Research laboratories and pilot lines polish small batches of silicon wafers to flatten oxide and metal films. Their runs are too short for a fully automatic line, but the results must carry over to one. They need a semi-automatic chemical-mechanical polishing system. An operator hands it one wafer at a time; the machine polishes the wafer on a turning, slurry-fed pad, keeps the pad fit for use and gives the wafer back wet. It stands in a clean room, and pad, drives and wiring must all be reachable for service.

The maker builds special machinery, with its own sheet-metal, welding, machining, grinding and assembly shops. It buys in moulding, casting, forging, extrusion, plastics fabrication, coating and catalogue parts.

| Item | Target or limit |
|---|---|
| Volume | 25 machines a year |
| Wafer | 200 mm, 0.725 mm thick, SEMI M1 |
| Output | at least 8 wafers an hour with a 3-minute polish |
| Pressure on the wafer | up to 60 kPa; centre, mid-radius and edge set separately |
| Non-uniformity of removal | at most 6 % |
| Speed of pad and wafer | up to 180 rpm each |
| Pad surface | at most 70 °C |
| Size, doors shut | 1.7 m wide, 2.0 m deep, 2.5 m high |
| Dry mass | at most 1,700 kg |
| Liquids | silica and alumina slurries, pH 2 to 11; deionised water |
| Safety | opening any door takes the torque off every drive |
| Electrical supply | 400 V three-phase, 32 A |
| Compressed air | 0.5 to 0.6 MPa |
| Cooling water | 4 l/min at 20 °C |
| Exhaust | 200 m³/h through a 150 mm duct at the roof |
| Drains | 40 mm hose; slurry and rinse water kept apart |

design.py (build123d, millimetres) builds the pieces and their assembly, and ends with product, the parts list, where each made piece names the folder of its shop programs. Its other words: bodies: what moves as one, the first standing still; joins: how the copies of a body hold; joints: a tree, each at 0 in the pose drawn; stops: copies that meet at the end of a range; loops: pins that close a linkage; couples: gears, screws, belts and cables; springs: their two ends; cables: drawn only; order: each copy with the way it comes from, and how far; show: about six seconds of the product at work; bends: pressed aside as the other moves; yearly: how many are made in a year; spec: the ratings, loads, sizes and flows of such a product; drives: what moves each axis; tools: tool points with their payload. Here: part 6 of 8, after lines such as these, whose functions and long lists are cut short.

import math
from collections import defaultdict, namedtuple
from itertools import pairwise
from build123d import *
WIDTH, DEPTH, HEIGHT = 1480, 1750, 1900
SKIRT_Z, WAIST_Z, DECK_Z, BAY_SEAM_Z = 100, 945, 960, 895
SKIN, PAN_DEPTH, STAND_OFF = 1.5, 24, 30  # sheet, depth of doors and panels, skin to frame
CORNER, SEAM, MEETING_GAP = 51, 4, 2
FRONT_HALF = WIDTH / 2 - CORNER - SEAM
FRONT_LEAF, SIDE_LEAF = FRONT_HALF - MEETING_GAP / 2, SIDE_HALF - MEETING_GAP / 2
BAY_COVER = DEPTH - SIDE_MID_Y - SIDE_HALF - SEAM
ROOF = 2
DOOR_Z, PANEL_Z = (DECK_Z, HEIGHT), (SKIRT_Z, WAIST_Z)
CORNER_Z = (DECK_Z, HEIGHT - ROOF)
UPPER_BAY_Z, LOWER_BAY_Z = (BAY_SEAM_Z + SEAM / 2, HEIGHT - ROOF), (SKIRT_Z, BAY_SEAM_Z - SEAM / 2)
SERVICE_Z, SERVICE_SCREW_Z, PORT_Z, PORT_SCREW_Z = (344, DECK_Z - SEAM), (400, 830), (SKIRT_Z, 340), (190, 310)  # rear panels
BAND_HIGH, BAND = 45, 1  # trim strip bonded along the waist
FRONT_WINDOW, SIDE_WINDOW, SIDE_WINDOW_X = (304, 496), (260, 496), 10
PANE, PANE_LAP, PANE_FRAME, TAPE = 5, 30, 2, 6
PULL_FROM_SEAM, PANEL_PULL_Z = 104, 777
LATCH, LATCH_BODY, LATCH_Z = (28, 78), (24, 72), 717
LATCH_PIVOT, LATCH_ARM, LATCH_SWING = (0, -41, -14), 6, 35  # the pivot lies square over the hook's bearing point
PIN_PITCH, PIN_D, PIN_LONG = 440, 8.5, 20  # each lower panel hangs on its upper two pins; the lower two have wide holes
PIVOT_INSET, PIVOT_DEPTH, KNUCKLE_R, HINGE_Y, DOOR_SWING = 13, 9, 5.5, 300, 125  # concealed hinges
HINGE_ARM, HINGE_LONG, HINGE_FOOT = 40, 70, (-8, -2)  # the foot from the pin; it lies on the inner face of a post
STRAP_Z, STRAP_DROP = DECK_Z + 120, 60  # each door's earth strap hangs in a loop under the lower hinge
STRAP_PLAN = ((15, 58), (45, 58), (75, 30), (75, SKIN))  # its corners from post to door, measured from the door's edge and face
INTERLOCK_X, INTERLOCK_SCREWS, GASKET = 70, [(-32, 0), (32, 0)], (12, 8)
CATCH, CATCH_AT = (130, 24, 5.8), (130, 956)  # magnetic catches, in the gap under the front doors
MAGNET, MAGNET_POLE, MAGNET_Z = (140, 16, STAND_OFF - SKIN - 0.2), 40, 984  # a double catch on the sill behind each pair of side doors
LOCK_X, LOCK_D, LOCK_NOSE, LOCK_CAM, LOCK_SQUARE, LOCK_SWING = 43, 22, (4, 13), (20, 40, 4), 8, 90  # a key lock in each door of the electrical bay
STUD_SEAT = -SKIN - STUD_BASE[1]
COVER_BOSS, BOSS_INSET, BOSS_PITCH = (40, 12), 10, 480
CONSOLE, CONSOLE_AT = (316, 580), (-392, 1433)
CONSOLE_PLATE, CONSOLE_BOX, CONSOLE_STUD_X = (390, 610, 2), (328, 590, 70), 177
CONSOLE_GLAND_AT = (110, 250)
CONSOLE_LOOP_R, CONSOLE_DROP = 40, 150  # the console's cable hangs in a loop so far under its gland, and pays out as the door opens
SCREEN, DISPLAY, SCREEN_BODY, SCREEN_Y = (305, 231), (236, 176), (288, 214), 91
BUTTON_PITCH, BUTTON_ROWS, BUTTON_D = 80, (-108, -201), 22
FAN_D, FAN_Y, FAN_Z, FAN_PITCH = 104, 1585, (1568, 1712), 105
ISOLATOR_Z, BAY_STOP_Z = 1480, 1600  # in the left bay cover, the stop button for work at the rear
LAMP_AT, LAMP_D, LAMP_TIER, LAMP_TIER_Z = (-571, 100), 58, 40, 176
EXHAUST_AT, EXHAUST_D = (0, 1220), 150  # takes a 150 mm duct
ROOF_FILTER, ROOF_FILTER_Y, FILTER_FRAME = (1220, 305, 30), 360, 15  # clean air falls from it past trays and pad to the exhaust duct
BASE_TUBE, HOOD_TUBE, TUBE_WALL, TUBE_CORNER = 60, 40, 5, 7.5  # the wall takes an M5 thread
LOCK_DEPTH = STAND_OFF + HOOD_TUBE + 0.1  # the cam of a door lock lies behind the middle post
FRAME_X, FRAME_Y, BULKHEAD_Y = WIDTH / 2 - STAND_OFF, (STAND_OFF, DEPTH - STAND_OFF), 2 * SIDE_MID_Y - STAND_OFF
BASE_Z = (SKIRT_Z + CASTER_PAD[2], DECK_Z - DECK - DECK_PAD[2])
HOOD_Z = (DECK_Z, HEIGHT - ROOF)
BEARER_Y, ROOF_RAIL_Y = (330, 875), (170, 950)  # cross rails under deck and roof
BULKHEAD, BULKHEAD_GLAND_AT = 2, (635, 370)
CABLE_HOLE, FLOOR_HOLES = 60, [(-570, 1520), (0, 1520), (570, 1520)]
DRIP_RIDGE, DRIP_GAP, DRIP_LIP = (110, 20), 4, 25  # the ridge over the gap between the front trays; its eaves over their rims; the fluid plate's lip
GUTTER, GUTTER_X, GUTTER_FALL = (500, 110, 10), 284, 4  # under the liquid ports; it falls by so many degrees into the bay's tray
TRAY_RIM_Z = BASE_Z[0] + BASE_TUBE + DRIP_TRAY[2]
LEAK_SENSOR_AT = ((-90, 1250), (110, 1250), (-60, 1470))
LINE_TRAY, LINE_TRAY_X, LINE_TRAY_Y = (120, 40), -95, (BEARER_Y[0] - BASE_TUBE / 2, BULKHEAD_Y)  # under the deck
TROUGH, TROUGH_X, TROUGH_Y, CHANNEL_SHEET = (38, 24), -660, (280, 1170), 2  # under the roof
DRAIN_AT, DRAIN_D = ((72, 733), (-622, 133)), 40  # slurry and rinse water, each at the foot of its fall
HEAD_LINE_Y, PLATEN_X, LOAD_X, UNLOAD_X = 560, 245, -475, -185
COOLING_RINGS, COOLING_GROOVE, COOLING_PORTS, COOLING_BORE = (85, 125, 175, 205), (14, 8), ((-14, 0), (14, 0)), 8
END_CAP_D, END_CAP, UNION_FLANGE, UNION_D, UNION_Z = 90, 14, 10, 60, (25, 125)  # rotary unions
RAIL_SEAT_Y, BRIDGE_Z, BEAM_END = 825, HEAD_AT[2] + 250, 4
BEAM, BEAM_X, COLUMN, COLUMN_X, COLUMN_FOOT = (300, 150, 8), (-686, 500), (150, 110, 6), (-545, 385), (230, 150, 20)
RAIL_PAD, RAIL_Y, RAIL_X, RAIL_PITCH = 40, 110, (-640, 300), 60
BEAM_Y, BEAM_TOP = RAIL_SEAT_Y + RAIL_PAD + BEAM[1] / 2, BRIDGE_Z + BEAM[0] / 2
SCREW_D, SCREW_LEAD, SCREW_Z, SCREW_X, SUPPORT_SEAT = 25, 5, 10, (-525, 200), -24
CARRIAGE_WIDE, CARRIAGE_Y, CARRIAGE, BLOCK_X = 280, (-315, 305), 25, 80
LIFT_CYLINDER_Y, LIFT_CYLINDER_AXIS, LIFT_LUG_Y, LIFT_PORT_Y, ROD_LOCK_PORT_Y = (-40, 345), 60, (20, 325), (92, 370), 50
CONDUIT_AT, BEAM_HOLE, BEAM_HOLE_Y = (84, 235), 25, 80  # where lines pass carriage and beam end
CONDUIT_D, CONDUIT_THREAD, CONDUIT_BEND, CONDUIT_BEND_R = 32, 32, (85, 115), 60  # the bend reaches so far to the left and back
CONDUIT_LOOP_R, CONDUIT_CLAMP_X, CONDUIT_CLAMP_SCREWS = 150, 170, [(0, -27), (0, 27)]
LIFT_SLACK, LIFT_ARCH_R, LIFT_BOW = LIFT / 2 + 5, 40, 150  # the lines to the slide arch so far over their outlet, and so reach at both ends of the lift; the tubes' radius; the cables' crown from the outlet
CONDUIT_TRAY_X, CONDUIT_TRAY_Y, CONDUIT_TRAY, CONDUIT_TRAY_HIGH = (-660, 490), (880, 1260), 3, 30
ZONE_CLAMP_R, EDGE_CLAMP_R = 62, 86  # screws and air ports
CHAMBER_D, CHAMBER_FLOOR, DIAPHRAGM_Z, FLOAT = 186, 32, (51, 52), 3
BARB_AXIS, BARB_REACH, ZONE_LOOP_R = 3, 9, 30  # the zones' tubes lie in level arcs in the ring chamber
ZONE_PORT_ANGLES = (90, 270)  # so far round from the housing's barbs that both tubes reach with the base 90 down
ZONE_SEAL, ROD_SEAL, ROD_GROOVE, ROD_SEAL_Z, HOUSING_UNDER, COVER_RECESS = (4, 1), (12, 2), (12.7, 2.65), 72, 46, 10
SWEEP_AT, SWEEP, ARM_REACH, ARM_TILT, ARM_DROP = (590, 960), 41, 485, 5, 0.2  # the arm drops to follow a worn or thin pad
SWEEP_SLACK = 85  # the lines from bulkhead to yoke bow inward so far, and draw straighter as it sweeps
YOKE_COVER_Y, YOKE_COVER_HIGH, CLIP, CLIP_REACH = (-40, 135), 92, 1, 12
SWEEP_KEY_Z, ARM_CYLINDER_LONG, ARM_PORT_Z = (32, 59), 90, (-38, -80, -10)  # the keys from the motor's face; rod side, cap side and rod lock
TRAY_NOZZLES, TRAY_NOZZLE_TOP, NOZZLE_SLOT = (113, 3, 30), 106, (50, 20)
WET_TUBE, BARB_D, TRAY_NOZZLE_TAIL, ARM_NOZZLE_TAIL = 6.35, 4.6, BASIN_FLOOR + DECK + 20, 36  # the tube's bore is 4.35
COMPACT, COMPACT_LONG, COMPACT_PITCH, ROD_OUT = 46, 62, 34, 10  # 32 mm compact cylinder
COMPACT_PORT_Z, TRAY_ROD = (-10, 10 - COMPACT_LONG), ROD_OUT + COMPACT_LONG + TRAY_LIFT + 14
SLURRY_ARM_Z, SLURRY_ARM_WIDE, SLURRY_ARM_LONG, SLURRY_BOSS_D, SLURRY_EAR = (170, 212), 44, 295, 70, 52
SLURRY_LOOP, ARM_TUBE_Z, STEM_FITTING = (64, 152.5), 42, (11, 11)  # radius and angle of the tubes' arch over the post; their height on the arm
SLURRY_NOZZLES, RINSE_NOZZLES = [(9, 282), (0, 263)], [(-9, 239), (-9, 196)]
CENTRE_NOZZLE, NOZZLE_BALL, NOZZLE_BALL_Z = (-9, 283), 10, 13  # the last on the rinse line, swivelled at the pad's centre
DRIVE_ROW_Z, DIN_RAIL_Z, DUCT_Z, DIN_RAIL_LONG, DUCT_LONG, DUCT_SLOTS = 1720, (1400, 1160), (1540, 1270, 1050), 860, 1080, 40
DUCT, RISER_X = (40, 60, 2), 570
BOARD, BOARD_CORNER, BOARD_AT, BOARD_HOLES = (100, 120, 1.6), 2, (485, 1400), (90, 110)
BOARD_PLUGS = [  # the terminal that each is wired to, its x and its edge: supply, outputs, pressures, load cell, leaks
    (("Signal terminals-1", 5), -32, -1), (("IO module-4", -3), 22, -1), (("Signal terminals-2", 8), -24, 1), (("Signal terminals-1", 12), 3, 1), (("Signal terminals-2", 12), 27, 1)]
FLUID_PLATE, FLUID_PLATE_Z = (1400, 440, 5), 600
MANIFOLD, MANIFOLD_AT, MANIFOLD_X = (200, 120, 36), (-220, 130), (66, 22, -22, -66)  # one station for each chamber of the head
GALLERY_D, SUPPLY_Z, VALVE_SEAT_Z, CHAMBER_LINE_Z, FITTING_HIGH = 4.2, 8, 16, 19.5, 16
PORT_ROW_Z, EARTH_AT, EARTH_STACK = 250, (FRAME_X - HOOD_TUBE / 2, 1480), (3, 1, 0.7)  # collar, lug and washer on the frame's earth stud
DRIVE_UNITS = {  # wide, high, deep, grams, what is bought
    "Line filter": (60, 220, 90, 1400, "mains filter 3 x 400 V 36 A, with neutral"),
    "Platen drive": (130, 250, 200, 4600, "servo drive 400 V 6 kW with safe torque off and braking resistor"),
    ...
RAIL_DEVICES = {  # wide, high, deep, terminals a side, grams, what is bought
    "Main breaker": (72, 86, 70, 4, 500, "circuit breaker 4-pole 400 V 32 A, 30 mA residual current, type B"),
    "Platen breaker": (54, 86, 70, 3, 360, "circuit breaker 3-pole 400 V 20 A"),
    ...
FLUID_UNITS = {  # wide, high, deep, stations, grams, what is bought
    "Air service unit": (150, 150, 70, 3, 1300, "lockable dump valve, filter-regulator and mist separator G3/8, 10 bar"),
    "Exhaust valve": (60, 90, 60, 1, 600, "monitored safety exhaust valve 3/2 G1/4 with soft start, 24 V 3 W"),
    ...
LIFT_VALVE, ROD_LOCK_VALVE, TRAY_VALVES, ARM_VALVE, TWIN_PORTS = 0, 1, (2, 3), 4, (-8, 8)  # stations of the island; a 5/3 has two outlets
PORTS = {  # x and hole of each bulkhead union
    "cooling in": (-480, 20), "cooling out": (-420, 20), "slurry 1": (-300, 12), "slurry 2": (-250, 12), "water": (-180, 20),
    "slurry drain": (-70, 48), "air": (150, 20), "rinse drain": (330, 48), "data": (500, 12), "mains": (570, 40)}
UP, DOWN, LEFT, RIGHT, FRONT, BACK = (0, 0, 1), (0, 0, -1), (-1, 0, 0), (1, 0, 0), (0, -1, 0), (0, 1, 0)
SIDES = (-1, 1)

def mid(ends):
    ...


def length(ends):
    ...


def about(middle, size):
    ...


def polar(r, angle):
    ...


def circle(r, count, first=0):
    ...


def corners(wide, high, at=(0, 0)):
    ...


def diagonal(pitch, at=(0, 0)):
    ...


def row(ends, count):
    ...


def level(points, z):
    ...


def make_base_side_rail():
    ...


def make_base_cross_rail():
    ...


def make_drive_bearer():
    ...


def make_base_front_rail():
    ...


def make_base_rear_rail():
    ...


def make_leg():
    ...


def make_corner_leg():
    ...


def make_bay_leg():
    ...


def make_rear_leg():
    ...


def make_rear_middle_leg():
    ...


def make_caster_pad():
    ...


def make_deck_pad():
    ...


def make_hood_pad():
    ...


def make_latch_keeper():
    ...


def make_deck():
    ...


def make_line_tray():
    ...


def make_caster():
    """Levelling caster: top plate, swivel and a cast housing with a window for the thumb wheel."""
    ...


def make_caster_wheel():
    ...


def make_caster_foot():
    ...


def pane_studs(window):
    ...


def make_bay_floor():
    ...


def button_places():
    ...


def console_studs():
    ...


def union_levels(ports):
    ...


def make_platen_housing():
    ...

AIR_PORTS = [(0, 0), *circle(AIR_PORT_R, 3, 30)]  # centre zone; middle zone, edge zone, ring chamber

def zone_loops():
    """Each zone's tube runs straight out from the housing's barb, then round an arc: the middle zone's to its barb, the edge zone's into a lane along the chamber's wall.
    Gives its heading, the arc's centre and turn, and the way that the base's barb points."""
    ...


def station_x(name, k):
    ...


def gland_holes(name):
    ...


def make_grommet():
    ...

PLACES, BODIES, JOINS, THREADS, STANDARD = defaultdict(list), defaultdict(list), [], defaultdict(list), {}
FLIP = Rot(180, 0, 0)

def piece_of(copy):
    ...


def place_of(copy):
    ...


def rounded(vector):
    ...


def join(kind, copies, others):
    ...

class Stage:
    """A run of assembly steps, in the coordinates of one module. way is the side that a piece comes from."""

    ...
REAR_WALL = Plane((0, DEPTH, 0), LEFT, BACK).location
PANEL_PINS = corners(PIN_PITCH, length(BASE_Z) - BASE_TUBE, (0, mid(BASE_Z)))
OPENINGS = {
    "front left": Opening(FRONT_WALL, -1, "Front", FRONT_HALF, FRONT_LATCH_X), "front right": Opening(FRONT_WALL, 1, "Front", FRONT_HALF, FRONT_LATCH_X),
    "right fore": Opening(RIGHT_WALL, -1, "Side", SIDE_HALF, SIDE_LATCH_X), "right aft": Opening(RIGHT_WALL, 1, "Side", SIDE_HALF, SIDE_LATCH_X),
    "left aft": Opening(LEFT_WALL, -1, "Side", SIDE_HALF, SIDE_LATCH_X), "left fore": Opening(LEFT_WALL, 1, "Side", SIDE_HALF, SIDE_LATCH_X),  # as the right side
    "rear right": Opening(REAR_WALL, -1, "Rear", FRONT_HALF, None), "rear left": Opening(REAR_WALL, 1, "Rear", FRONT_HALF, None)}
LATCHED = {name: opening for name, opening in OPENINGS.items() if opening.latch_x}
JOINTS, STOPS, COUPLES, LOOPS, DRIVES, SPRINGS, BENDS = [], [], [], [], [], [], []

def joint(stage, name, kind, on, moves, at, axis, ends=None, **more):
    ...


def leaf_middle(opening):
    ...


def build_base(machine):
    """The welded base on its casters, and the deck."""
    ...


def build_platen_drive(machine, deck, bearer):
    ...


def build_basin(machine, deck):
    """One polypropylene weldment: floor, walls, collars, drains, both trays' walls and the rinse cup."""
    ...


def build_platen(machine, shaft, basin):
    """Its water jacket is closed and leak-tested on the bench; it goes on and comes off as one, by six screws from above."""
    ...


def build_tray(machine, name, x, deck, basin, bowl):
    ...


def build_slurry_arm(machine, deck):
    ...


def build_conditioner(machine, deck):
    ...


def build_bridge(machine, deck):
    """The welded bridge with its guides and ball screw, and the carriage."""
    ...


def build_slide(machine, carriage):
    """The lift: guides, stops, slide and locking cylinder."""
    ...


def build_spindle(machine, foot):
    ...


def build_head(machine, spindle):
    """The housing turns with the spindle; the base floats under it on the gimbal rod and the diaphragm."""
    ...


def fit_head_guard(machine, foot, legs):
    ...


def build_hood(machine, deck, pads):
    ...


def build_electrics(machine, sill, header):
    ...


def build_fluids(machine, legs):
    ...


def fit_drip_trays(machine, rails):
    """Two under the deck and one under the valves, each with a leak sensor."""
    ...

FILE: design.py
def fit_cover(machine, piece, corner, z, tubes, tube):
    """A cover on the frame's corner (right or left, rear or front), drawn on by screws from inside."""
    side, rear = corner
    fixed = machine.at(Pos(side * WIDTH / 2, rear * DEPTH, mid(z)) * Rot(180 * rear, 0, 0) * Rot(0, 90 - 90 * side, 0))
    bench, heights = fixed.aside(), about(0, BOSS_PITCH)
    cover = bench.put(piece)
    seats = [((BOSS_INSET - CORNER, STAND_OFF, h), BACK) for h in heights] + [((-STAND_OFF, BAY_COVER - BOSS_INSET, h), LEFT) for h in heights if rear]
    bosses = [bench.put("Cover boss", Plane(point, UP, way).location, way=way, travel=10, weld=cover) for point, way in seats]
    if piece == "Lower corner cover":
        bench.put("Corner band", (0, 0, side * (length(z) - BAND_HIGH) / 2), way=(1, -1, 0), glue=cover)
    outside = bench.at(Plane((0, DEPTH - FAN_Y, 0), BACK, RIGHT).location)
    vents = [outside.at((0, mid(z) - h, 0)) for h in FAN_Z]
    if piece == "Fan cover":
        for vent in vents:
            vent.studs(diagonal(FAN_PITCH), cover)
        for vent in vents:
            vent.put("Fan", (0, 0, STUD_SEAT), way=DOWN)
            vent.nuts(diagonal(FAN_PITCH), 7)
    if piece == "Filter cover":
        for vent in vents:
            vent.put("Inlet filter", snap=cover)
        fit_switch(outside.at((0, ISOLATOR_Z - mid(z), 0)), ["Isolator handle"], "Isolator switch", SKIN)
        fit_switch(outside.at((0, BAY_STOP_Z - mid(z), 0)), ["Stop collar", "Stop mushroom"], "Contact block", SKIN)
    fixed.fit(bench, cover.lower(), way=(1, -1, 0), travel=70)
    for boss, (point, way) in zip(bosses, seats):
        fixed.screw(f"Cap M5x{tube + 10}", [point], fixed.tube_at(tubes, point), boss, tube, way, then=[(-80, 0, 0) if way == BACK else (0, 150, 0)])


def fit_switch(stage, operator, contacts, sheet):
    front = stage.step([stage.copy(piece) for piece in operator])
    back = stage.put(contacts, (0, 0, -sheet), way=DOWN)
    stage.thread(front[0], back, (0, 0, -sheet), BUTTON_D, 16, 1.5)


def fit_roof(machine, headers):
    top = machine.at((0, 0, HEIGHT))
    bench = top.aside()
    roof = bench.put("Roof")
    bench.put("Exhaust collar", EXHAUST_AT, weld=roof)
    panel = bench.put("Roof filter", (0, ROOF_FILTER_Y, -ROOF), way=DOWN)
    bench.screw("Button M5x12", [(x, y, -ROOF) for x in (-500, 0, 500) for y in about(ROOF_FILTER_Y, ROOF_FILTER[1] - FILTER_FRAME)], roof, panel, ROOF)
    lamp = bench.at(LAMP_AT)
    tiers = [lamp.copy(colour + " lamp", (0, 0, LAMP_TIER_Z + k * LAMP_TIER)) for k, colour in enumerate(("Green", "Amber", "Red"))]
    foot, *_ = lamp.step([lamp.copy(piece) for piece in ("Lamp foot", "Lamp pole", "Lamp body")] + tiers)
    lamp.screw("Button M4x10", level(circle(28, 3, 90), 0), roof, foot, ROOF, DOWN)
    top.fit(bench, "roof")
    x, ends = FRAME_X - HOOD_TUBE / 2, about(mid(FRAME_Y), length(FRAME_Y) - HOOD_TUBE)
    points = [(u, y) for u in (-x, x) for y in row((110, 1640), 3)] + [(u, y) for u in (-250, 250) for y in (*ends, BULKHEAD_Y - HOOD_TUBE / 2)]
    top.screw("Button M5x12", level([*points, (0, ROOF_RAIL_Y[1])], -ROOF), roof, headers, ROOF)


def fit_rear_panels(machine, legs):
    x = FRAME_X - BASE_TUBE + 18
    leaves = [("Service panel", side * (FRONT_HALF - FRONT_LEAF / 2), SERVICE_Z, FRONT_LEAF - 2 * (FRONT_HALF - x), SERVICE_SCREW_Z) for side in SIDES]
    for piece, middle, z, pitch, heights in (("Port panel", 0, PORT_Z, 2 * x, PORT_SCREW_Z), *leaves):
        wall = machine.at(REAR_WALL * Pos(middle, mid(z), 0))
        bench = wall.aside()
        panel = bench.put(piece)
        points = corners(pitch, length(heights), (0, mid(heights) - mid(z)))
        spacers = bench.put("Panel spacer", *level(points, -STAND_OFF), way=DOWN, weld=panel)
        if piece == "Port panel":
            seam = TRAY_RIM_Z + DRIP_GAP + polar(GUTTER[1], GUTTER_FALL)[1] - mid(z)
            bench.put("Port gutter", *[Pos(side * GUTTER_X, seam, -SKIN) * Rot(-GUTTER_FALL, 0, 0) for side in SIDES], way=DOWN, weld=panel)
            for name, (u, d) in PORTS.items():
                bench.union(d, (u, PORT_ROW_Z - mid(z), 0), SKIN, {"mains": "Mains inlet", "data": "Data socket"}.get(name))
        wall.fit(bench, panel.lower(), travel=GUTTER[1] + 10)
        for spacer, point in zip(spacers, points):
            wall.screw("Button M5x35", [(*point, -STAND_OFF)], [panel, spacer], legs, STAND_OFF)


def fit_lower_panel(machine, name, opening):
    """Its latches draw it onto the shoulders of its pins. With both open it pulls straight off."""
    wall = machine.at(opening.wall * Pos(leaf_middle(opening), 0, 0), name + " panel")
    bench, latches = wall.aside(), [f"{name} latch {k}" for k in (1, 2)]
    panel = bench.put(opening.kind + " panel", (0, mid(PANEL_Z), 0))
    bench.put("Panel pin", *PANEL_PINS, way=DOWN, weld=panel)
    bench.put(opening.kind + " band", (0, WAIST_Z - BAND_HIGH / 2, 0), glue=panel)
    bench.put("Pull", (0, PANEL_PULL_Z, 0), snap=panel)
    wall.fit(bench, wall.body)
    joint(wall, wall.body, "slide", "frame", wall.body, (0, mid(BASE_Z), -STAND_OFF), UP, [0, PIN_LONG - TUBE_WALL], comes_out=True, after=dict.fromkeys(latches, LATCH_SWING))
    for side, latch in zip(SIDES, latches):
        seat = wall.at((side * opening.latch_x, LATCH_Z, 0))
        body, lever = seat.unit("Latch body", "Latch lever", body=latch, turn=((0, -LATCH[1] / 2, 0), RIGHT, 45), way=(0, *polar(1, 45)))
        join("snap", body, panel)
        joint(seat, latch, "hinge", wall.body, latch, LATCH_PIVOT, RIGHT, [0, LATCH_SWING], holds_by=[lever, body])
        STOPS.extend({"joint": latch, "at": end, "between": [lever, body]} for end in (0, LATCH_SWING))


def interlock_place(opening):
    return Pos(opening.side * INTERLOCK_X, HOOD_Z[1] - HOOD_TUBE, 0)


def fit_interlock(machine, opening, headers):
    seat = machine.at(opening.wall * interlock_place(opening))
    lock = seat.put("Door interlock", way=FRONT)
    seat.screw("Cap M4x30", level(INTERLOCK_SCREWS, -STAND_OFF - HOOD_TUBE / 2), lock, headers, 26, FRONT)
    return lock


def fit_gasket(machine, opening, posts, sills, deck):
    """One for each pair of doors."""
    wall = machine.at(opening.wall * Pos(0, 0, -STAND_OFF))
    for side in SIDES if opening.kind == "Front" else ():
        catch = wall.put("Door catch", (side * CATCH_AT[0], CATCH_AT[1], 0))
        wall.screw("Countersunk M4x12", [(x, DECK_Z - 9, 0) for x in about(side * CATCH_AT[0], CATCH[0] - 20)], catch, deck, CATCH[2])
    if opening.kind == "Side":
        magnet = wall.put("Door magnet", (0, MAGNET_Z, 0))
        wall.screw("Cap M4x30", [(x, MAGNET_Z, 0) for x in about(0, MAGNET[0] - MAGNET_POLE)], magnet, sills, MAGNET[2] - 5, sunk=5)
    return wall.put(opening.kind + " gasket", (0, mid(DOOR_Z), 0), glue=wall.tube_at(posts, (opening.half, mid(DOOR_Z), 0)))


def fit_door(machine, name, opening, posts, lock, meets):
    """meets: the door against which this one seals the wet chamber."""
    side, kind, z = opening.side, opening.kind, DOOR_Z
    wall, body = machine.at(opening.wall), name + " door"
    bench, hand = wall.aside(body=body), Rot(0, 0, 90 - 90 * side)
    leaf = bench.at(Pos(leaf_middle(opening), mid(z), 0) * hand)
    console = bench.at(CONSOLE_AT) if name == "front left" else None
    glazed = None if console or kind == "Rear" else leaf.at((SIDE_WINDOW_X * (kind == "Side"), 0, 0))
    window = FRONT_WINDOW if kind == "Front" else SIDE_WINDOW
    door = leaf.put("Control door", hand) if console else leaf.put("Window door" if kind == "Front" else kind + " door")
    target = bench.at(interlock_place(opening) * Pos(0, -13, 0))
    for stage, points in ((target, INTERLOCK_SCREWS), (console, console_studs()), (glazed, pane_studs(window))):
        if stage:
            stage.studs(points, door)
    pivots = [Pos(side * (opening.half - PIVOT_INSET), y, -PIVOT_DEPTH) * hand for y in about(mid(z), 2 * HINGE_Y)]
    hinges = [bench.at(body="frame").unit("Hinge frame leaf", "Hinge door leaf", pivot, body, way=DOWN) for pivot in pivots]
    join("weld", [moving for _, moving in hinges], door)
    bench.put("Pull", Pos(side * PULL_FROM_SEAM, mid(z), 0) * Rot(0, 0, 90 * side), snap=door)
    if meets:
        BENDS.append([bench.put("Meeting seal", (MEETING_GAP / 2, mid(z), 3 - PAN_DEPTH), way=LEFT, glue=door), meets])
    striker = target.put("Interlock target", way=DOWN)
    target.nuts(INTERLOCK_SCREWS, 7)
    if glazed:
        glazed.put(kind + " pane tape", way=DOWN, glue=door)
        glazed.put(kind + " pane", (0, 0, STUD_SEAT), way=DOWN)
        glazed.put(kind + " pane frame", (0, 0, STUD_SEAT - PANE), way=DOWN)
        glazed.nuts(pane_studs(window), PANE + PANE_FRAME)
    if console:
        console.put("Console tape", way=DOWN, glue=door)
        fit_console(console)
    wall.fit(bench, body, travel=120)
    for pivot, (fixed, _) in zip(pivots, hinges):
        wall.at(pivot).screw("Button M5x12", [(HINGE_FOOT[1], y, -41) for y in (-25, 25)], fixed, posts, length(HINGE_FOOT), LEFT, then=[(0, 0, -60)])
    unlocked = {"after": {name + " lock": LOCK_SWING}} if kind == "Rear" else {}
    joint(wall, body, "hinge", "frame", body, pivots[0], (0, side, 0), [0, DOOR_SWING], **unlocked)
    STOPS.extend([{"joint": body, "at": 0, "between": [striker, lock]}, {"joint": body, "at": DOOR_SWING, "between": hinges[0][::-1]}])
    if unlocked:
        fit_key_lock(wall.at(Pos(side * LOCK_X, mid(z), 0) * Rot(0, 0, -90 * side), body), name + " lock")
    return door


def fit_key_lock(seat, name):
    barrel, spindle = seat.unit("Lock barrel", "Lock spindle", body=name, travel=90)
    seat.thread(barrel, seat.put("Barrel nut", Pos(0, 0, -SKIN) * FLIP, way=DOWN, travel=80), (0, 0, -SKIN), LOCK_D, 5, 1.5)
    turning = seat.at((0, 0, -LOCK_DEPTH), name)
    turning.put("Lock cam", way=DOWN, travel=10)
    turning.screw("Cap M6x20", [(0, 0, 0.5 - LOCK_CAM[2])], [], spindle, 0.5, DOWN, washer=True)
    joint(seat, name, "hinge", seat.body, name, (0, 0, -LOCK_DEPTH / 2), UP, [0, LOCK_SWING], holds_by=[spindle, barrel])
    STOPS.extend({"joint": name, "at": end, "between": [spindle, barrel]} for end in (0, LOCK_SWING))


def fit_console(console):
    thick = CONSOLE_PLATE[2]
    bench = console.aside((0, 0, STUD_SEAT))
    plate = bench.put("Console plate")
    screen, _ = bench.unit("Touch screen", "Display", (0, SCREEN_Y, 0))
    join("snap", screen, plate)
    white, green = ["Button collar", "White button"], ["Start collar", "Green button"]
    for point, operator in zip(button_places(), (white, white, white, green, white, ["Stop collar", "Stop mushroom"])):
        fit_switch(bench.at(point), operator, "Contact block", thick)
    console.fit(bench, "console", way=DOWN)
    bench = console.aside(Pos(0, 0, STUD_SEAT - thick - CONSOLE_BOX[2]) * Rot(0, 180, 0))
    bench.put("Console box")
    bench.union(20, CONSOLE_GLAND_AT, SKIN)
    console.fit(bench, "console box", way=DOWN)
    console.nuts(console_studs(), thick + SKIN)


def build_machine():
    machine = Stage()
    deck, legs, low_rails, bearer, hood_pads = build_base(machine)
    shaft = build_platen_drive(machine, deck, bearer)
    basin, bowls = build_basin(machine, deck)
    build_platen(machine, shaft, basin)
    for name, x, bowl in zip(("load", "unload"), (LOAD_X, UNLOAD_X), bowls):
        build_tray(machine, name, x, deck, basin, bowl)
    foot, slide_legs = build_slide(machine, build_bridge(machine, deck))
    build_head(machine, build_spindle(machine, foot))
    fit_head_guard(machine, foot, slide_legs)
    build_conditioner(machine, deck)
    build_slurry_arm(machine, deck)
    posts, sills, headers = build_hood(machine, deck, hood_pads)
    locks = {name: fit_interlock(machine, opening, headers) for name, opening in OPENINGS.items()}
    build_electrics(machine, sills[-1], headers[-1])
    build_fluids(machine, legs)
    fit_drip_trays(machine, low_rails)
    for side in SIDES:
        fit_cover(machine, "Lower corner cover", (side, 0), PANEL_Z, legs, BASE_TUBE)
        fit_cover(machine, "Upper corner cover", (side, 0), CORNER_Z, posts, HOOD_TUBE)
        fit_cover(machine, "Lower bay cover", (side, 1), LOWER_BAY_Z, legs, BASE_TUBE)
        fit_cover(machine, "Fan cover" if side > 0 else "Filter cover", (side, 1), UPPER_BAY_Z, posts, HOOD_TUBE)
    fit_rear_panels(machine, legs)
    for name, opening in OPENINGS.items():
        if opening.side < 0:
            gasket, door = fit_gasket(machine, opening, posts, sills, deck), None
        door = fit_door(machine, name, opening, posts, locks[name], None if opening.kind == "Rear" else door)
        BENDS.append([gasket, door])
    for name, opening in LATCHED.items():
        fit_lower_panel(machine, name, opening)
    fit_roof(machine, headers)
    return machine.order


ORDER = build_machine()


def copies(piece, shape):
    return [place * shape for place in PLACES[piece]]


# ================================================================ Cables and hoses
CABLES = []
Run = namedtuple("Run", "d finish bend")
MAINS, PHASES = (Run(d, "black rubber", 3 * d) for d in (18, 8))
POWER, SERVO = (Run(d, "#e07818 rubber", 4 * d) for d in (12, 8))
MULTICORE, SIGNAL, LEAD = (Run(d, "grey rubber", 4 * d) for d in (8, 5, 3))
AIR_MAIN, AIR, ZONE_AIR, ZONE_LINK = (Run(d, "#2f7fd0 plastic", 6 * d) for d in (12, 6, 4, 3))
WATER_MAIN, WET = (Run(d, "white plastic", 6 * d) for d in (12.7, WET_TUBE))
EARTH, NEUTRAL = (Run(4, colour + " rubber", 16) for colour in ("#9ab818", "#5aa0e0"))
CONDUIT, COOLANT, DRAIN = Run(CONDUIT_D, "black plastic", 120), Run(12, "#2f9a6d rubber", 120), Run(DRAIN_D, "grey plastic", 250)
UNDER_DECK_Z, IN_TRAY_Z, OVER_TRAY_Z, UNDER_ROOF_Z, DUCT_Y = 840, 825, 870, 1845, 1435  # levels and lanes
GLAND_X, GLAND_Z = BULKHEAD_GLAND_AT[0], about(mid(HOOD_Z), 2 * BULKHEAD_GLAND_AT[1])


def spot(copy, x=0, y=0, z=0):
    return rounded((place_of(copy) * Pos(x, y, z)).position)


def route(start, *moves):
    """The corners of a square-set run. Moves come in pairs: an axis and a value, or several axes and a point."""
    points = [Vector(start)]
    for axes, to in zip(moves[::2], moves[1::2]):
        for k in map("xyz".index, axes):
            point = list(points[-1])
            point[k] = to[k] if isinstance(to, tuple) else to
            points.append(Vector(point))
    return points


def lay(kind, fixed, *moving):
    """A line along these corners on the frame, then along each (body, corners); between bodies it hangs free."""
    through = []
    for body, points in (("frame", fixed), *moving):
        points = points[:1] + [b for a, b in zip(points, points[1:]) if (b - a).length > 0.1]
        legs = [b - a for a, b in zip(points, points[1:])]
        bends = [0, *(min(kind.bend, 0.45 * a.length, 0.45 * b.length) for a, b in zip(legs, legs[1:])), 0]
        for start, leg, before, after in zip(points, legs, bends, bends[1:]):
            through += [[body, rounded(start + leg.normalized() * along), rounded(leg.normalized())] for along in (before, leg.length - after)]
    CABLES.append({"d": kind.d, "finish": kind.finish, "through": through})


def curve(body, copy, points):
    """The runs of a curved line through these (point, direction), in the coordinates of a copy."""
    return [(body, [Vector(spot(copy, *(point + Vector(way) * along))) for along in (0, 0.5)]) for point, way in points]


def duct_slot(x):
    return DUCT_SLOTS * (x // DUCT_SLOTS + 0.5)


def from_drive(name, lane=(0, 0), plug=-1):
    """The start of a route into the upper duct from a drive's supply (1), bus (0) or motor (-1) plug."""
    _, high, deep = DRIVE_UNITS[name][:3]
    start = spot(name + "-1", 0, 0.32 * high * plug, deep)
    return start, "y", start[1] + 50 + 15 * plug, "z", DUCT_Z[0] + lane[1], "y", DUCT_Y + lane[0]


def from_terminal(copy, number, lane=(0, 0)):
    """The start of a route into the nearest duct; a rail device's upper terminals count from 1, its lower ones from -1."""
    wide, high, _, ways = RAIL_DEVICES[piece_of(copy)][:4]
    side = math.copysign(1, number)
    x, _, z = spot(copy, wide * ((abs(number) - 0.5) / ways - 0.5), side * high / 2)
    duct = min(DUCT_Z, key=lambda level: abs(level - z))
    return (x, DUCT_Y - 5, z), "z", z + side * 25, "x", duct_slot(x), "z", duct + lane[1], "y", DUCT_Y + lane[0]


def through_gland(name, k):
    """The moves of a line through its own hole in a bulkhead gland."""
    return "xz", spot(name + "-1", *gland_holes(name)[k]), "y", BULKHEAD_Y - 45


def lay_to_conditioner(kind, start, hole, body, run):
    """A line through its hole in the conditioner's gland, and in a slack bow to its run on a body that sweeps."""
    fixed = route(*start, *through_gland("Conditioner gland", hole)[:2], "y", BULKHEAD_Y - 30)
    crown = (fixed[-1] + run[0]) / 2 + Vector(LEFT) * SWEEP_SLACK
    lay(kind, fixed, ("frame", [crown, crown + (run[0] - fixed[-1]).normalized()]), (body, run))


def station(copy, k=0, twin=0):
    _, high, deep = FLUID_UNITS[piece_of(copy)][:3]
    return spot(copy, station_x(piece_of(copy), k), high / 4 + twin, deep + 5)


def inlet(copy, x=0):
    _, high, deep = FLUID_UNITS[piece_of(copy)][:3]
    return spot(copy, x, high / 2, deep / 2)


def air_fitting(number):
    """On the zone manifold: four outlets, four inlets from the regulators, then the vacuum."""
    return spot(f"Air fitting-{number}", z=FITTING_HIGH)


def port(name):
    return (-PORTS[name][0], DEPTH - 28 * (name in ("mains", "data")), PORT_ROW_Z)


def along_tray(start, lane, y):
    """From the fluid bay over its plate into a lane of the line tray, and forward as far as y."""
    mouth = (LINE_TRAY_X + LINE_TRAY[0] / 2 - 11 - 7.5 * lane, BULKHEAD_Y + 40, IN_TRAY_Z)
    return route(*start, "z", mouth) + route(mouth, "y", y)


def out_of_tray(start, lane, y, z, *moves):
    """Along the tray, up a ramp over its edge to y and z, and on by these moves."""
    run = along_tray(start, lane, y + 120)
    return run + route((run[-1].X, y, z), *moves)


def lay_supply():
    """Phases and neutral go by the isolator to the main breaker; the protective conductor goes to its terminals and on to the frame."""
    riser_y = FLOOR_HOLES[0][1] + 15
    lay(MAINS, route(port("mains"), "y", riser_y, "z", 1350, "yxz", spot("Isolator switch-1", 0, 0, -40)[:2] + (ISOLATOR_Z - 31,)))
    lay(PHASES, route(*from_terminal("Main breaker-1", 2, (-21, -10)), "x", 50 - RISER_X, "yzx", spot("Isolator switch-1", 0, 0, -75)))
    lay(EARTH, route(*from_terminal("Earth terminals-1", -5, (-24, -8)), "x", -RISER_X - 10, "y", riser_y, "zy", port("mains")))
    lay(EARTH, route(*from_terminal("Earth terminals-1", -2, (-24, 0)), "x", RISER_X - 12, "y", EARTH_AT[1], "x", RISER_X + 40, "zx", spot("Earth lug-1", -22, 0, 2)))
    lay(EARTH, route((-EARTH_AT[0], EARTH_AT[1], HOOD_Z[0] + HOOD_TUBE), "z", HOOD_Z[0] + 90, "x", SKIN - WIDTH / 2))  # to the isolator's cover
    lay(EARTH, route((port("mains")[0] - 50, FRAME_Y[1] - BASE_TUBE / 2, BASE_Z[0] + BASE_TUBE), "z", PORT_ROW_Z, "y", DEPTH - SKIN))  # to the inlet's panel


def wire_panel():
    """Each link is a bundle with the cores of its circuit; the neutrals pass the three-pole breakers by."""
    servos = ["Platen drive", "Head drive", "Traverse drive", "Sweep drive"]
    protected = [("Safety relay-1", 1), ("Controller-1", 1), ("Safety relay-1", 4), *((f"Signal terminals-{k}", 1) for k in (1, 2, 3))]
    links = [(PHASES, "Main breaker-1", -2, "Line filter", 1), (PHASES, "Line filter", -1, "Contactor-1", 2), (PHASES, "Contactor-1", -2, "Contactor-2", -2),
             (PHASES, "Contactor-2", 2, "Platen breaker-1", 2), (PHASES, "Contactor-2", 3, "Branch breaker-1", 2), (PHASES, "Line filter", 0, "Branch breaker-2", 2),
             (PHASES, "Platen breaker-1", -2, servos[0], 1), (PHASES, "Branch breaker-1", -2, "Mains terminals-1", 1), (PHASES, "Branch breaker-2", -2, "Power supply-1", -2),
             *[(PHASES, "Mains terminals-1", 4 + 2 * k, name, 1) for k, name in enumerate(servos[1:])],
             (NEUTRAL, "Contactor-2", 4, "Mains terminals-1", 2), (NEUTRAL, "Line filter", 0, "Power supply-1", -3),
             *[(EARTH, "Earth terminals-1", k + 1, name, 1) for k, name in enumerate(("Line filter", *servos))], (EARTH, "Earth terminals-1", 6, "Power supply-1", -4),
             (MULTICORE, "Power supply-1", 2, "Circuit protector-1", -4), *[(SIGNAL, "Circuit protector-1", k + 1, *end) for k, end in enumerate(protected)],
             (SIGNAL, "Safety relay-1", -4, "Safe terminals-1", 1), (SIGNAL, "Safe terminals-1", 4, "Disk drive", 1), (SIGNAL, "IO module-2", -5, "Safe terminals-1", 7),
             (SIGNAL, "Safety relay-1", 6, servos[0], 0), (SIGNAL, "Safety relay-1", 7, "Disk drive", 0),
             *[(SIGNAL, "Safety relay-1", -k, f"Contactor-{k}", -4) for k in (1, 2)], (SIGNAL, "Safety relay-1", -7, "Signal terminals-3", 4),
             (SIGNAL, "Controller-1", 9, servos[0], 0), *[(SIGNAL, a, 0, b, 0) for a, b in zip(servos, [*servos[1:], "Disk drive"])],
             *[(SIGNAL, f"IO module-{k}", -3, f"Signal terminals-{k}", 16) for k in (1, 2, 3)], (SIGNAL, "Disk drive", -1, "Signal terminals-1", 9)]
    for k, (kind, *ends) in enumerate(links):
        lane = (8 * (k % 3) - 21, 8 * (k // 3 % 3) - 8)
        a, b = (route(*(from_drive(name, lane, n) if name in DRIVE_UNITS else from_terminal(name, n, lane))) for name, n in (ends[:2], ends[2:]))
        round_the_end = [Vector(RISER_X + lane[1], end.Y, end.Z) for end in (a[-1], b[-1]) if abs(a[-1].Z - b[-1].Z) > 1]
        lay(kind, a + round_the_end + b[::-1])
    for k, (source, x, side) in enumerate(BOARD_PLUGS):
        plug, lane = spot("Interface board-1", x, side * (BOARD[1] / 2 - 2), 3), (6 * k - 14, 4 * k - 8)
        upward = ("x", RISER_X + lane[1], "z", DUCT_Z[0] + lane[1]) * (side > 0)
        lay(SIGNAL, route(*from_terminal(*source, lane), *upward, "x", duct_slot(plug[0]), "z", plug[2] + 25 * side, "xyz", plug))
    lay(SIGNAL, route(*from_terminal("Controller-1", -12, (12, 0)), "x", 15 - RISER_X, "y", FLOOR_HOLES[0][1] + 5, "zxy", port("data")))
    valves = [name for name in BODIES["frame"] if piece_of(name) in FLUID_UNITS and piece_of(name) not in ("Air service unit", "Pressure limiters")]
    safe = ["Exhaust valve-1", "Cylinder valves-1", "Slurry valves-1", "Pressure regulator-1"]
    for k, valve in enumerate(valves):
        _, high, deep = FLUID_UNITS[piece_of(valve)][:3]
        coil, (u, v) = spot(valve, station_x(piece_of(valve), 0), -high / 2, deep / 2), polar(14, 360 * k / len(valves))
        terminal = ("Safe terminals-1", -1 - 2 * safe.index(valve)) if valve in safe else ("Signal terminals-2", -1 - k)
        lay(SIGNAL, route(*from_terminal(*terminal), "y", FLOOR_HOLES[1][1] + v, "x", u, "z", coil[2] - 30, "xyz", coil))
    loom, safe_loom = ((0, y, FLUID_PLATE_Z + MANIFOLD_AT[1] + 60) for y in about(FLOOR_HOLES[1][1], MULTICORE.d + 1))
    lay(MULTICORE, route(*from_terminal("Signal terminals-2", -16), "yxz", loom))
    lay(MULTICORE, route(*from_terminal("Safe terminals-1", -8), "yxz", safe_loom))
    for k in range(len(MANIFOLD_X)):  # of each chamber's pressure, vacuum and vent valves only the second stays live after a stop
        for source, valve in ((safe_loom, f"Zone valve-{2 * k + 1}"), (loom, f"Zone valve-{2 * k + 2}"), (safe_loom, f"Vent valve-{k + 1}")):
            lay(SIGNAL, route(source, "zxy", spot(valve, z=38)))
        plug = spot(f"Pressure sensor-{k + 1}", z=40)
        lay(LEAD, route(loom, "z", plug[2] - 20, "xyz", plug))
    for k in range(len(LEAK_SENSOR_AT)):
        lay(LEAD, route(loom, "z", 320, "xyz", spot(f"Leak sensor-{k + 1}", z=14)))

def lay_cables():
    hole_y = FLOOR_HOLES[0][1]
    for name, kind, lane, motor, plug in (("Platen drive", POWER, (0, 8), "Platen motor-1", (0, 104, -305)), ("Sweep drive", SERVO, (14, 8), "Sweep motor-1", (0, 46, -150))):
        lay(kind, route(*from_drive(name, lane), "x", RISER_X + lane[0], "z", 1000, "y", hole_y, "z", UNDER_DECK_Z, "y", 1150, "zxy", spot(motor, *plug)))

    def to_beam(kind, hole=0, beside=0):
        """Through the upper left gland, along the back of the conduit tray, and in at the beam's right end."""
        return (*through_gland("Beam gland", hole)[:2], "y", CONDUIT_TRAY_Y[1] - 16 + beside, "z", BEAM_TOP + CONDUIT_TRAY + kind.d / 2,
                "x", BEAM_X[1] + 60 + beside, "z", BRIDGE_Z + BEAM_HOLE_Y, "y", RAIL_SEAT_Y - SCREW_Z - beside)

    lay(SERVO, route(*from_drive("Traverse drive", (14, -2)), *to_beam(SERVO), "xz", spot("Traverse motor-1", 0, 46, -77)))
    (x, _, z), motor_top = spot("Cable clip-1", CLIP_REACH, 0, SIGNAL.d / 2), spot("Disk motor-1", z=-90)
    along_arm = route((x, SWEEP_AT[1] + YOKE_COVER_Y[1], z), "y", motor_top[1] + 52, "z", motor_top[2] + 50) + route(motor_top, "z", motor_top[2] + 50)[::-1]
    lay_to_conditioner(SIGNAL, from_terminal("Signal terminals-1", -9, (-4, 10)), 3, "conditioner arm", along_arm)
    cell = spot("Load cell-1", 0, 11, 7)
    lay_to_conditioner(SIGNAL, from_terminal("Signal terminals-1", -12, (-12, 2)), 4, "conditioner rod", route(cell, "y", cell[1] + 30)[::-1])
    for k in (1, 2):
        lay(SIGNAL, route(*from_terminal("Signal terminals-1", -3 * k, (8 * k, -10)), "x", 650, "y", FAN_Y + 8 * k - 12, "zx", spot(f"Fan-{k}", z=-34)))
        beside = 12 * k - 18
        lay(LEAD, route(*from_terminal("Signal terminals-1", -15 - 3 * k, (8 * k, 10)), *to_beam(LEAD, k, beside),
                        "x", BEAM_X[1] - 30, "z", BRIDGE_Z + BEAM_HOLE_Y + beside, "y", RAIL_SEAT_Y + RAIL_PAD - 4, "xz", spot(f"Limit switch-{k}", 0, 9)))

    def to_front(k):
        """Through the lower left gland, and forward under the roof."""
        u, v = polar(6, 90 * k + 45)
        return *from_terminal("Signal terminals-3", -2 - 6 * k, (7 * k - 7, v)), *through_gland("Console gland", k)[:2], "y", 1320 + v, "x", u - 660, "z", UNDER_ROOF_Z + v

    box = [spot("Console box-1", *CONSOLE_GLAND_AT, z) for z in (40, -45)]
    screen_top = CONSOLE_AT[1] + SCREEN_Y + SCREEN_BODY[1] / 2
    from_trough = route(*to_front(1), "y", TROUGH_Y[0] - 20)
    fall, rise = from_trough[-1] + (0, -CONSOLE_LOOP_R, -CONSOLE_LOOP_R), Vector(box[0]) + (0, CONSOLE_LOOP_R, -CONSOLE_LOOP_R)
    across = Vector(rise.X - fall.X, rise.Y - fall.Y) / 2
    foot = Vector(fall.X, fall.Y, box[0][2] - CONSOLE_DROP) + across
    lay(MULTICORE, from_trough, ("frame", route(fall, "z", foot.Z + across.length)), ("frame", [foot, foot + across.normalized()]),
        ("front left door", route(rise, "z", foot.Z + across.length)[::-1]), ("front left door", route(box[0], "y", box[1], "z", screen_top)))
    bay_stop, *buttons = (spot(f"Contact block-{k + 1}", z=-46) for k in range(len(PLACES["Contact block"])))
    lay(SIGNAL, route(*from_terminal("Signal terminals-3", 8, (8, -12)), "x", 8 - RISER_X, "z", BAY_STOP_Z, "yx", bay_stop))
    for contacts in buttons:
        lay(LEAD, [], ("front left door", route((*box[1][:2], screen_top), "z", screen_top + 12, "y", CONSOLE_BOX[2] - 8, "zxy", contacts)))
    lay(SIGNAL, route(*to_front(2), "yxz", spot("Lamp pole-1", z=122)))
    lay(SIGNAL, route(*to_front(0), "yx", spot("Chamber light-1", -270)))

    def lock(name, side):
        return spot(f"Door interlock-{list(OPENINGS).index(name) + 1}", side * 44, -10, -STAND_OFF - HOOD_TUBE / 2)

    lay(SIGNAL, route(*to_front(3), "y", 1200, "xzy", lock("left aft", -1)))
    lay(SIGNAL, route(*from_terminal("Signal terminals-3", -23, (0, -10)), "x", -620, "yzx", lock("rear left", 1)))
    for first, second in zip(list(OPENINGS)[::2], list(OPENINGS)[1::2]):
        beside = HOOD_TUBE / 2 + 3
        round_post = ("x", beside, "y", FRAME_Y[1] - HOOD_TUBE - 25, "x", -beside) * (OPENINGS[first].kind == "Rear")
        lay(SIGNAL, route(lock(first, 1), *round_post, "yx", lock(second, -1)))
    for side, hand in zip(SIDES, ("left", "right")):
        lay(SIGNAL, route(lock(hand + " fore", -side), "y", 110, "x", side * 630, "yx", lock("front " + hand, side)))
    for name, opening in OPENINGS.items():  # an earth strap across each door's hinge line; the lugs and studs of all straps are left out
        post, fall, rise, door = (Vector(Stage(opening.wall).point((opening.side * (opening.half - x), STRAP_Z, -deep))) for x, deep in STRAP_PLAN)
        drop, bend = Vector(DOWN) * STRAP_DROP, Vector(UP) * EARTH.bend
        foot = (fall + rise) / 2 + drop
        lay(EARTH, [post, fall, fall + drop + bend], ("frame", [foot, foot + (rise - fall).normalized()]), (name + " door", [rise + drop + bend, rise, door]))
    for k in (1, 2):
        reeds = spot(f"Tray cylinder-{k}", 0, -COMPACT / 2, 10 - COMPACT_LONG)
        lay(LEAD, out_of_tray((*from_terminal("Signal terminals-2", -21 - k), "y", hole_y - 6, "x", 12 - 8 * k), 5 + k, 490 + 10 * k, reeds[2], "xy", reeds))
    switches = spot("Compact cylinder-1", z=-ARM_CYLINDER_LONG)
    lay_to_conditioner(LEAD, from_terminal("Signal terminals-1", -14, (-18, 2)), 0, "conditioner yoke", route(switches, "z", switches[2] - 20, "y", switches[1] + 40)[::-1])


def from_conduit(*moves, lane=(0, 0)):
    """The runs of a line from the conduit's end round the bend, out through the carriage, and on by these moves."""
    (u, v), (reach, back) = lane, CONDUIT_BEND
    socket = [Vector(spot("Conduit bend-1", -x, -v, back + u)) for x in (reach, CONDUIT_BEND_R)]
    return ("carriage", socket), ("carriage", route(spot("Conduit bend-1", u, -v, back - CONDUIT_BEND_R), *moves))


def lay_to_slide(kind, outlet, run, crown_y, lane=(0, 0)):
    """A line from the conduit's outlet in front of the carriage, over an arch to its run on the slide."""
    socket, through = from_conduit("y", outlet, lane=lane)
    crown = Vector(run[0].X, crown_y, through[1][-1].Z + LIFT_SLACK)
    lay(kind, [], socket, through, ("slide", [crown + BACK, crown]), ("slide", run))


def lay_head_lines():
    """One conduit rolls in its tray; from its end on the carriage the lines fan out to cylinder, motor and union."""
    in_front, entry = spot("Carriage-1", z=CARRIAGE + 30), (GLAND_X, BULKHEAD_Y + 30, GLAND_Z[1])
    socket, clamp = Vector(spot("Conduit bend-1", -CONDUIT_BEND[0], 0, CONDUIT_BEND[1])), spot("Conduit clamp-1", 20, 0, CONDUIT_D / 2)
    loop = []
    for angle, z in zip((90, 180, 270), row((clamp[2], socket.Z), 3)):
        point = Vector(socket.X, socket.Y + CONDUIT_LOOP_R, z) + polar(CONDUIT_LOOP_R, angle)
        loop.append(("carriage", [point, point + polar(1, angle + 90)]))
    lay(CONDUIT, route(entry, "y", BULKHEAD_Y - 40), ("frame", route(clamp, "x", CONDUIT_CLAMP_X - 20)), *loop)
    lay(SERVO, route(*from_drive("Head drive", (20, 8)), "xzy", entry))
    lay(LEAD, route(*from_terminal("Signal terminals-3", 22, (20, -8)), "xzy", entry))
    lay(LEAD, [], *from_conduit("yzx", spot("Lift cylinder-1", 54, mid(LIFT_PORT_Y), LIFT_CYLINDER_AXIS)))
    feeds = [(ZONE_AIR, air_fitting(k + 1), "slide", spot("Air union-1", UNION_D / 2 + 10, 0, z)) for k, z in enumerate(union_levels(AIR_PORTS))]
    feeds += [(AIR, station("Cylinder valves-1", LIFT_VALVE, twin), "carriage", spot("Lift cylinder-1", 60, y, LIFT_CYLINDER_AXIS)) for twin, y in zip(TWIN_PORTS, LIFT_PORT_Y)]
    feeds.append((ZONE_AIR, station("Cylinder valves-1", ROD_LOCK_VALVE), "carriage", spot("Lift cylinder-1", 60, ROD_LOCK_PORT_Y, LIFT_CYLINDER_AXIS + 35)))
    for k, (kind, valve, body, end) in enumerate(feeds):
        u, v = polar(7.5, 360 * k / len(feeds))
        lay(kind, route(valve, "y", FLOOR_HOLES[2][1] - 11 + v, "z", 790 + u, "x", RISER_X - 12 - u, "z", 1160 + u, "x", GLAND_X - u, "z", GLAND_Z[1] + v, "y", entry[1]))
        if body == "carriage":
            lay(kind, [], *from_conduit("yzx", end, lane=(u, v)))
        else:
            x, _, z = spot("Conduit bend-1", u, -v)
            lay_to_slide(kind, in_front, route(end, "x", x, "z", z + LIFT_SLACK - LIFT_ARCH_R)[::-1], end[1] + LIFT_ARCH_R, (u, v))
    high, low, over_rim = HOUSING_UNDER - BARB_AXIS, CHAMBER_FLOOR + BARB_AXIS, 22
    for k, (heading, centre, turn, _) in enumerate(zone_loops()):  # across the ring chamber, to the middle and the edge zone
        arc = [(centre + (*polar(ZONE_LOOP_R, heading + angle - 90), z), (*polar(1, heading + angle), slope))
               for angle, z, slope in ((0, high, 0), (over_rim, high, 0), (mid((over_rim, turn)), mid((high, low)), 1.5 * (low - high) / math.radians(turn - over_rim) / ZONE_LOOP_R))]
        if k:
            arc += [(Vector(*polar(EDGE_CLAMP_R, angle), low), (*polar(1, angle + 90), 0)) for angle in row((heading + turn - 90, ZONE_PORT_ANGLES[k]), 5)[:-1]]
        upper, lower = ([Vector(spot(f"Zone barb-{n}", x, 0, BARB_AXIS)) for x in (4, BARB_REACH)] for n in (k + 1, k + 3))
        lay(ZONE_LINK, [], ("spindle", upper), *curve("spindle", "Head housing-1", arc[:2]), *curve("head base", "Head base-1", arc[2:]), ("head base", lower[::-1]))
    sensor = spot("Slip sensor-1", z=32)
    lay(LEAD, route(*from_terminal("Signal terminals-3", 20, (16, -8)), "xzy", entry))
    lay_to_slide(LEAD, in_front, route(sensor, "z", sensor[2] + 270, "y", sensor[1] + 50)[::-1], in_front[1] - LIFT_BOW, (0, -(SERVO.d + LEAD.d) / 2))
    plug = spot("Head motor-1", 0, 56, -185)
    lay_to_slide(SERVO, in_front, route(plug, "x", plug[0] + 45, "y", plug[1] + 45)[::-1], in_front[1] - LIFT_BOW)


def lay_hoses():
    def jumper(kind, start, end, lane=0):
        lay(kind, route(start, "y", 1485 + lane, "z", end[2] + 30 + lane, "xyz", end))

    for name, unit, x, kind in (("air", "Air service unit-1", -50, AIR_MAIN), ("water", "Water valves-1", -110, WATER_MAIN),
                                ("slurry 1", "Slurry valves-1", -22, WET), ("slurry 2", "Slurry valves-1", 22, WET)):
        lay(kind, route(port(name), "y", 1640 - x / 3, "z", 625 - x / 3, "xyz", inlet(unit, x)))
    for unit in ("Exhaust valve-1", "Vacuum ejector-1"):  # only the ejector is fed ahead of the safety exhaust valve
        jumper(AIR, station("Air service unit-1", 2), inlet(unit))
    regulators = [inlet("Pressure regulator-1", station_x("Pressure regulator", k)) for k in range(5)]
    for end in (inlet("Cylinder valves-1"), inlet("Pressure limiters-1"), regulators[4]):
        jumper(AIR, station("Exhaust valve-1"), end, 7)
    for k in range(4):  # three zones on the lower limit, the ring chamber on the higher
        jumper(AIR, station("Pressure limiters-1", k // 3), regulators[k], 14 + 7 * (k // 3))
        jumper(ZONE_AIR, station("Pressure regulator-1", k), air_fitting(k + 5), 18 + 5 * k)
    jumper(AIR, station("Vacuum ejector-1"), inlet("Water trap-1"))
    lay(AIR, route(station("Water trap-1"), "y", 1545, "x", air_fitting(9)[0] - 22, "zyx", air_fitting(9)))
    jumper(AIR, station("Water trap-1"), inlet("Pedestal valves-1", -10), 10)
    jumper(WET, station("Water valves-1", 5), inlet("Pedestal valves-1", 10), 45)
    bowl = spot("Water trap-1", 0, -55, FLUID_UNITS["Water trap"][2] - 3)
    lay(WET, route(bowl, "y", 1600, "z", 380, "x", port("rinse drain"), "z", PORT_ROW_Z + DRAIN_D / 2))  # tees into the rinse drain
    feed, back = (spot("Water union-1", UNION_D / 2 + 16, 0, z) for z in union_levels(COOLING_PORTS))
    lay(COOLANT, route(port("cooling in"), "y", 1640, "x", inlet("Coolant valve-1"), "z", 815, "yz", inlet("Coolant valve-1")))
    lay(COOLANT, route(station("Coolant valve-1"), "y", 1570, "z", 330, "yzx", feed))
    lay(COOLANT, route(port("cooling out"), "yzx", back))
    for k, name in enumerate(("slurry drain", "rinse drain")):
        outlet, spigot = Vector(port(name)), Vector(spot(f"Drain coupling-{k + 1}"))
        lay(DRAIN, [outlet, Vector(outlet.X, BULKHEAD_Y - 120, PORT_ROW_Z + 10), Vector(spigot.X, spigot.Y, PORT_ROW_Z + 70), spigot])  # it falls all the way


def lay_deck_lines():
    """Air, vacuum, water and slurry from the valves to trays, conditioner and slurry arm."""
    def outlet(copy, k, twin=0):
        return station(copy, k, twin), "y", 1565

    for k, z in enumerate(COMPACT_PORT_Z):
        for tray in (1, 2):
            end = spot(f"Tray cylinder-{tray}", 0, COMPACT / 2 + 12, z)
            lay(AIR, out_of_tray(outlet("Cylinder valves-1", TRAY_VALVES[tray - 1], TWIN_PORTS[k]), 2 * tray - 2 + k, 700 - 10 * tray, end[2], "xy", end))
    feeds = ((AIR, station("Cylinder valves-1", ARM_VALVE)), (AIR, station("Pressure regulator-1", 4)), (ZONE_AIR, station("Cylinder valves-1", ROD_LOCK_VALVE)))
    for k, ((kind, valve), z, hole) in enumerate(zip(feeds, ARM_PORT_Z, (5, 1, 2))):
        end, lane = spot("Compact cylinder-1", 0, COMPACT / 2 + 12, z), 14 - 7 * k
        lay_to_conditioner(kind, (valve, "y", FLOOR_HOLES[0][1] + 14, "z", 875, "x", RISER_X - lane, "z", 1100 + lane), hole,
                           "conditioner yoke", route(end, "y", end[1] + 5)[::-1])
    for k, name in enumerate(("load", "unload")):
        barb = spot(f"Tray rod-{k + 1}", z=-TRAY_ROD)
        lay(AIR, out_of_tray(outlet("Pedestal valves-1", 1 - k), 13 - k, 715 - 10 * k, OVER_TRAY_Z, "x", barb, "z", barb[2] - 10),
            (name + " pedestal", route(barb, "z", barb[2] - 25)[::-1]))
    for k in range(2 * TRAY_NOZZLES[1]):
        barb, tray = spot(f"Tray nozzle-{k + 1}", z=-TRAY_NOZZLE_TAIL), k // TRAY_NOZZLES[1]
        lay(WET, out_of_tray(outlet("Water valves-1", 4 - tray), 11 - tray, barb[1], OVER_TRAY_Z - 4 + 8 * tray, "xz", barb))
    lay(WET, out_of_tray(outlet("Water valves-1", 2), 9, 400, OVER_TRAY_Z, "xyz", spot("Cup fitting-1", z=FITTING_HIGH)))
    r, arch = SLURRY_LOOP
    for k, (valve, lane, (x, y)) in enumerate(((outlet("Slurry valves-1", 0), 4, SLURRY_NOZZLES[0]), (outlet("Slurry valves-1", 1), 5, SLURRY_NOZZLES[1]),
                                               (outlet("Water valves-1", 1), 8, RINSE_NOZZLES[-1]))):
        (u, v), post_top = polar(5, 120 * k - 30), length(SLURRY_ARM_Z) + 5
        loop = [(Vector(u + (x - u) * turn / arch, v + r, post_top) + (0, *polar(r, 180 - turn)), (0, *polar(1, 90 - turn))) for turn in row((0, arch), 5)]
        run = along_tray(valve, lane, spot("Slurry arm-1", u, v)[1])
        lay(WET, run + route(run[-1], "xz", spot("Slurry arm-1", u, v)), *curve("slurry arm", "Slurry arm-1", loop),
            ("slurry arm", [Vector(spot("Slurry arm-1", x, end, ARM_TUBE_Z)) for end in (v + r - 2 * polar(r, arch)[0], y - 3)]))
    for (x, far), (_, near) in pairwise([CENTRE_NOZZLE, *RINSE_NOZZLES]):  # the rinse water goes on from tee to tee
        lay(WET, [], ("slurry arm", [Vector(spot("Slurry arm-1", x, y, ARM_TUBE_Z)) for y in (near + 3, far - 3)]))


lay_supply()
wire_panel()
lay_cables()
lay_head_lines()
lay_hoses()
lay_deck_lines()


if __name__ == "__main__":
    assembly = Compound(children=[
        *copies("Base side rail", make_base_side_rail()),  # Base side rail
        *copies("Base front rail", make_base_front_rail()),  # Base front rail
        *copies("Base rear rail", make_base_rear_rail()),  # Base rear rail
        *copies("Base cross rail", make_base_cross_rail()),  # Base cross rail
        *copies("Drive bearer", make_drive_bearer()),  # Drive bearer
        *copies("Corner leg", make_corner_leg()),  # Corner leg
        *copies("Leg", make_leg()),  # Leg
        *copies("Bay leg", make_bay_leg()),  # Bay leg
        *copies("Rear leg", make_rear_leg()),  # Rear leg
        *copies("Rear middle leg", make_rear_middle_leg()),  # Rear middle leg
        *copies("Deck pad", make_deck_pad()),  # Deck pad
        *copies("Hood pad", make_hood_pad()),  # Hood pad
        *copies("Caster pad", make_caster_pad()),  # Caster pad
        *copies("Latch keeper", make_latch_keeper()),  # Latch keeper
        *copies("Line tray", make_line_tray()),  # Line tray
        *copies("Caster", make_caster()),  # Caster
        *copies("Caster wheel", make_caster_wheel()),  # Caster wheel
        *copies("Caster foot", make_caster_foot()),  # Caster foot
        *copies("Deck", make_deck()),  # Deck
        *copies("Bay floor", make_bay_floor()),  # Bay floor
        *copies("Grommet", make_grommet()),  # Grommet
        *copies("Platen housing", make_platen_housing()),  # Platen housing
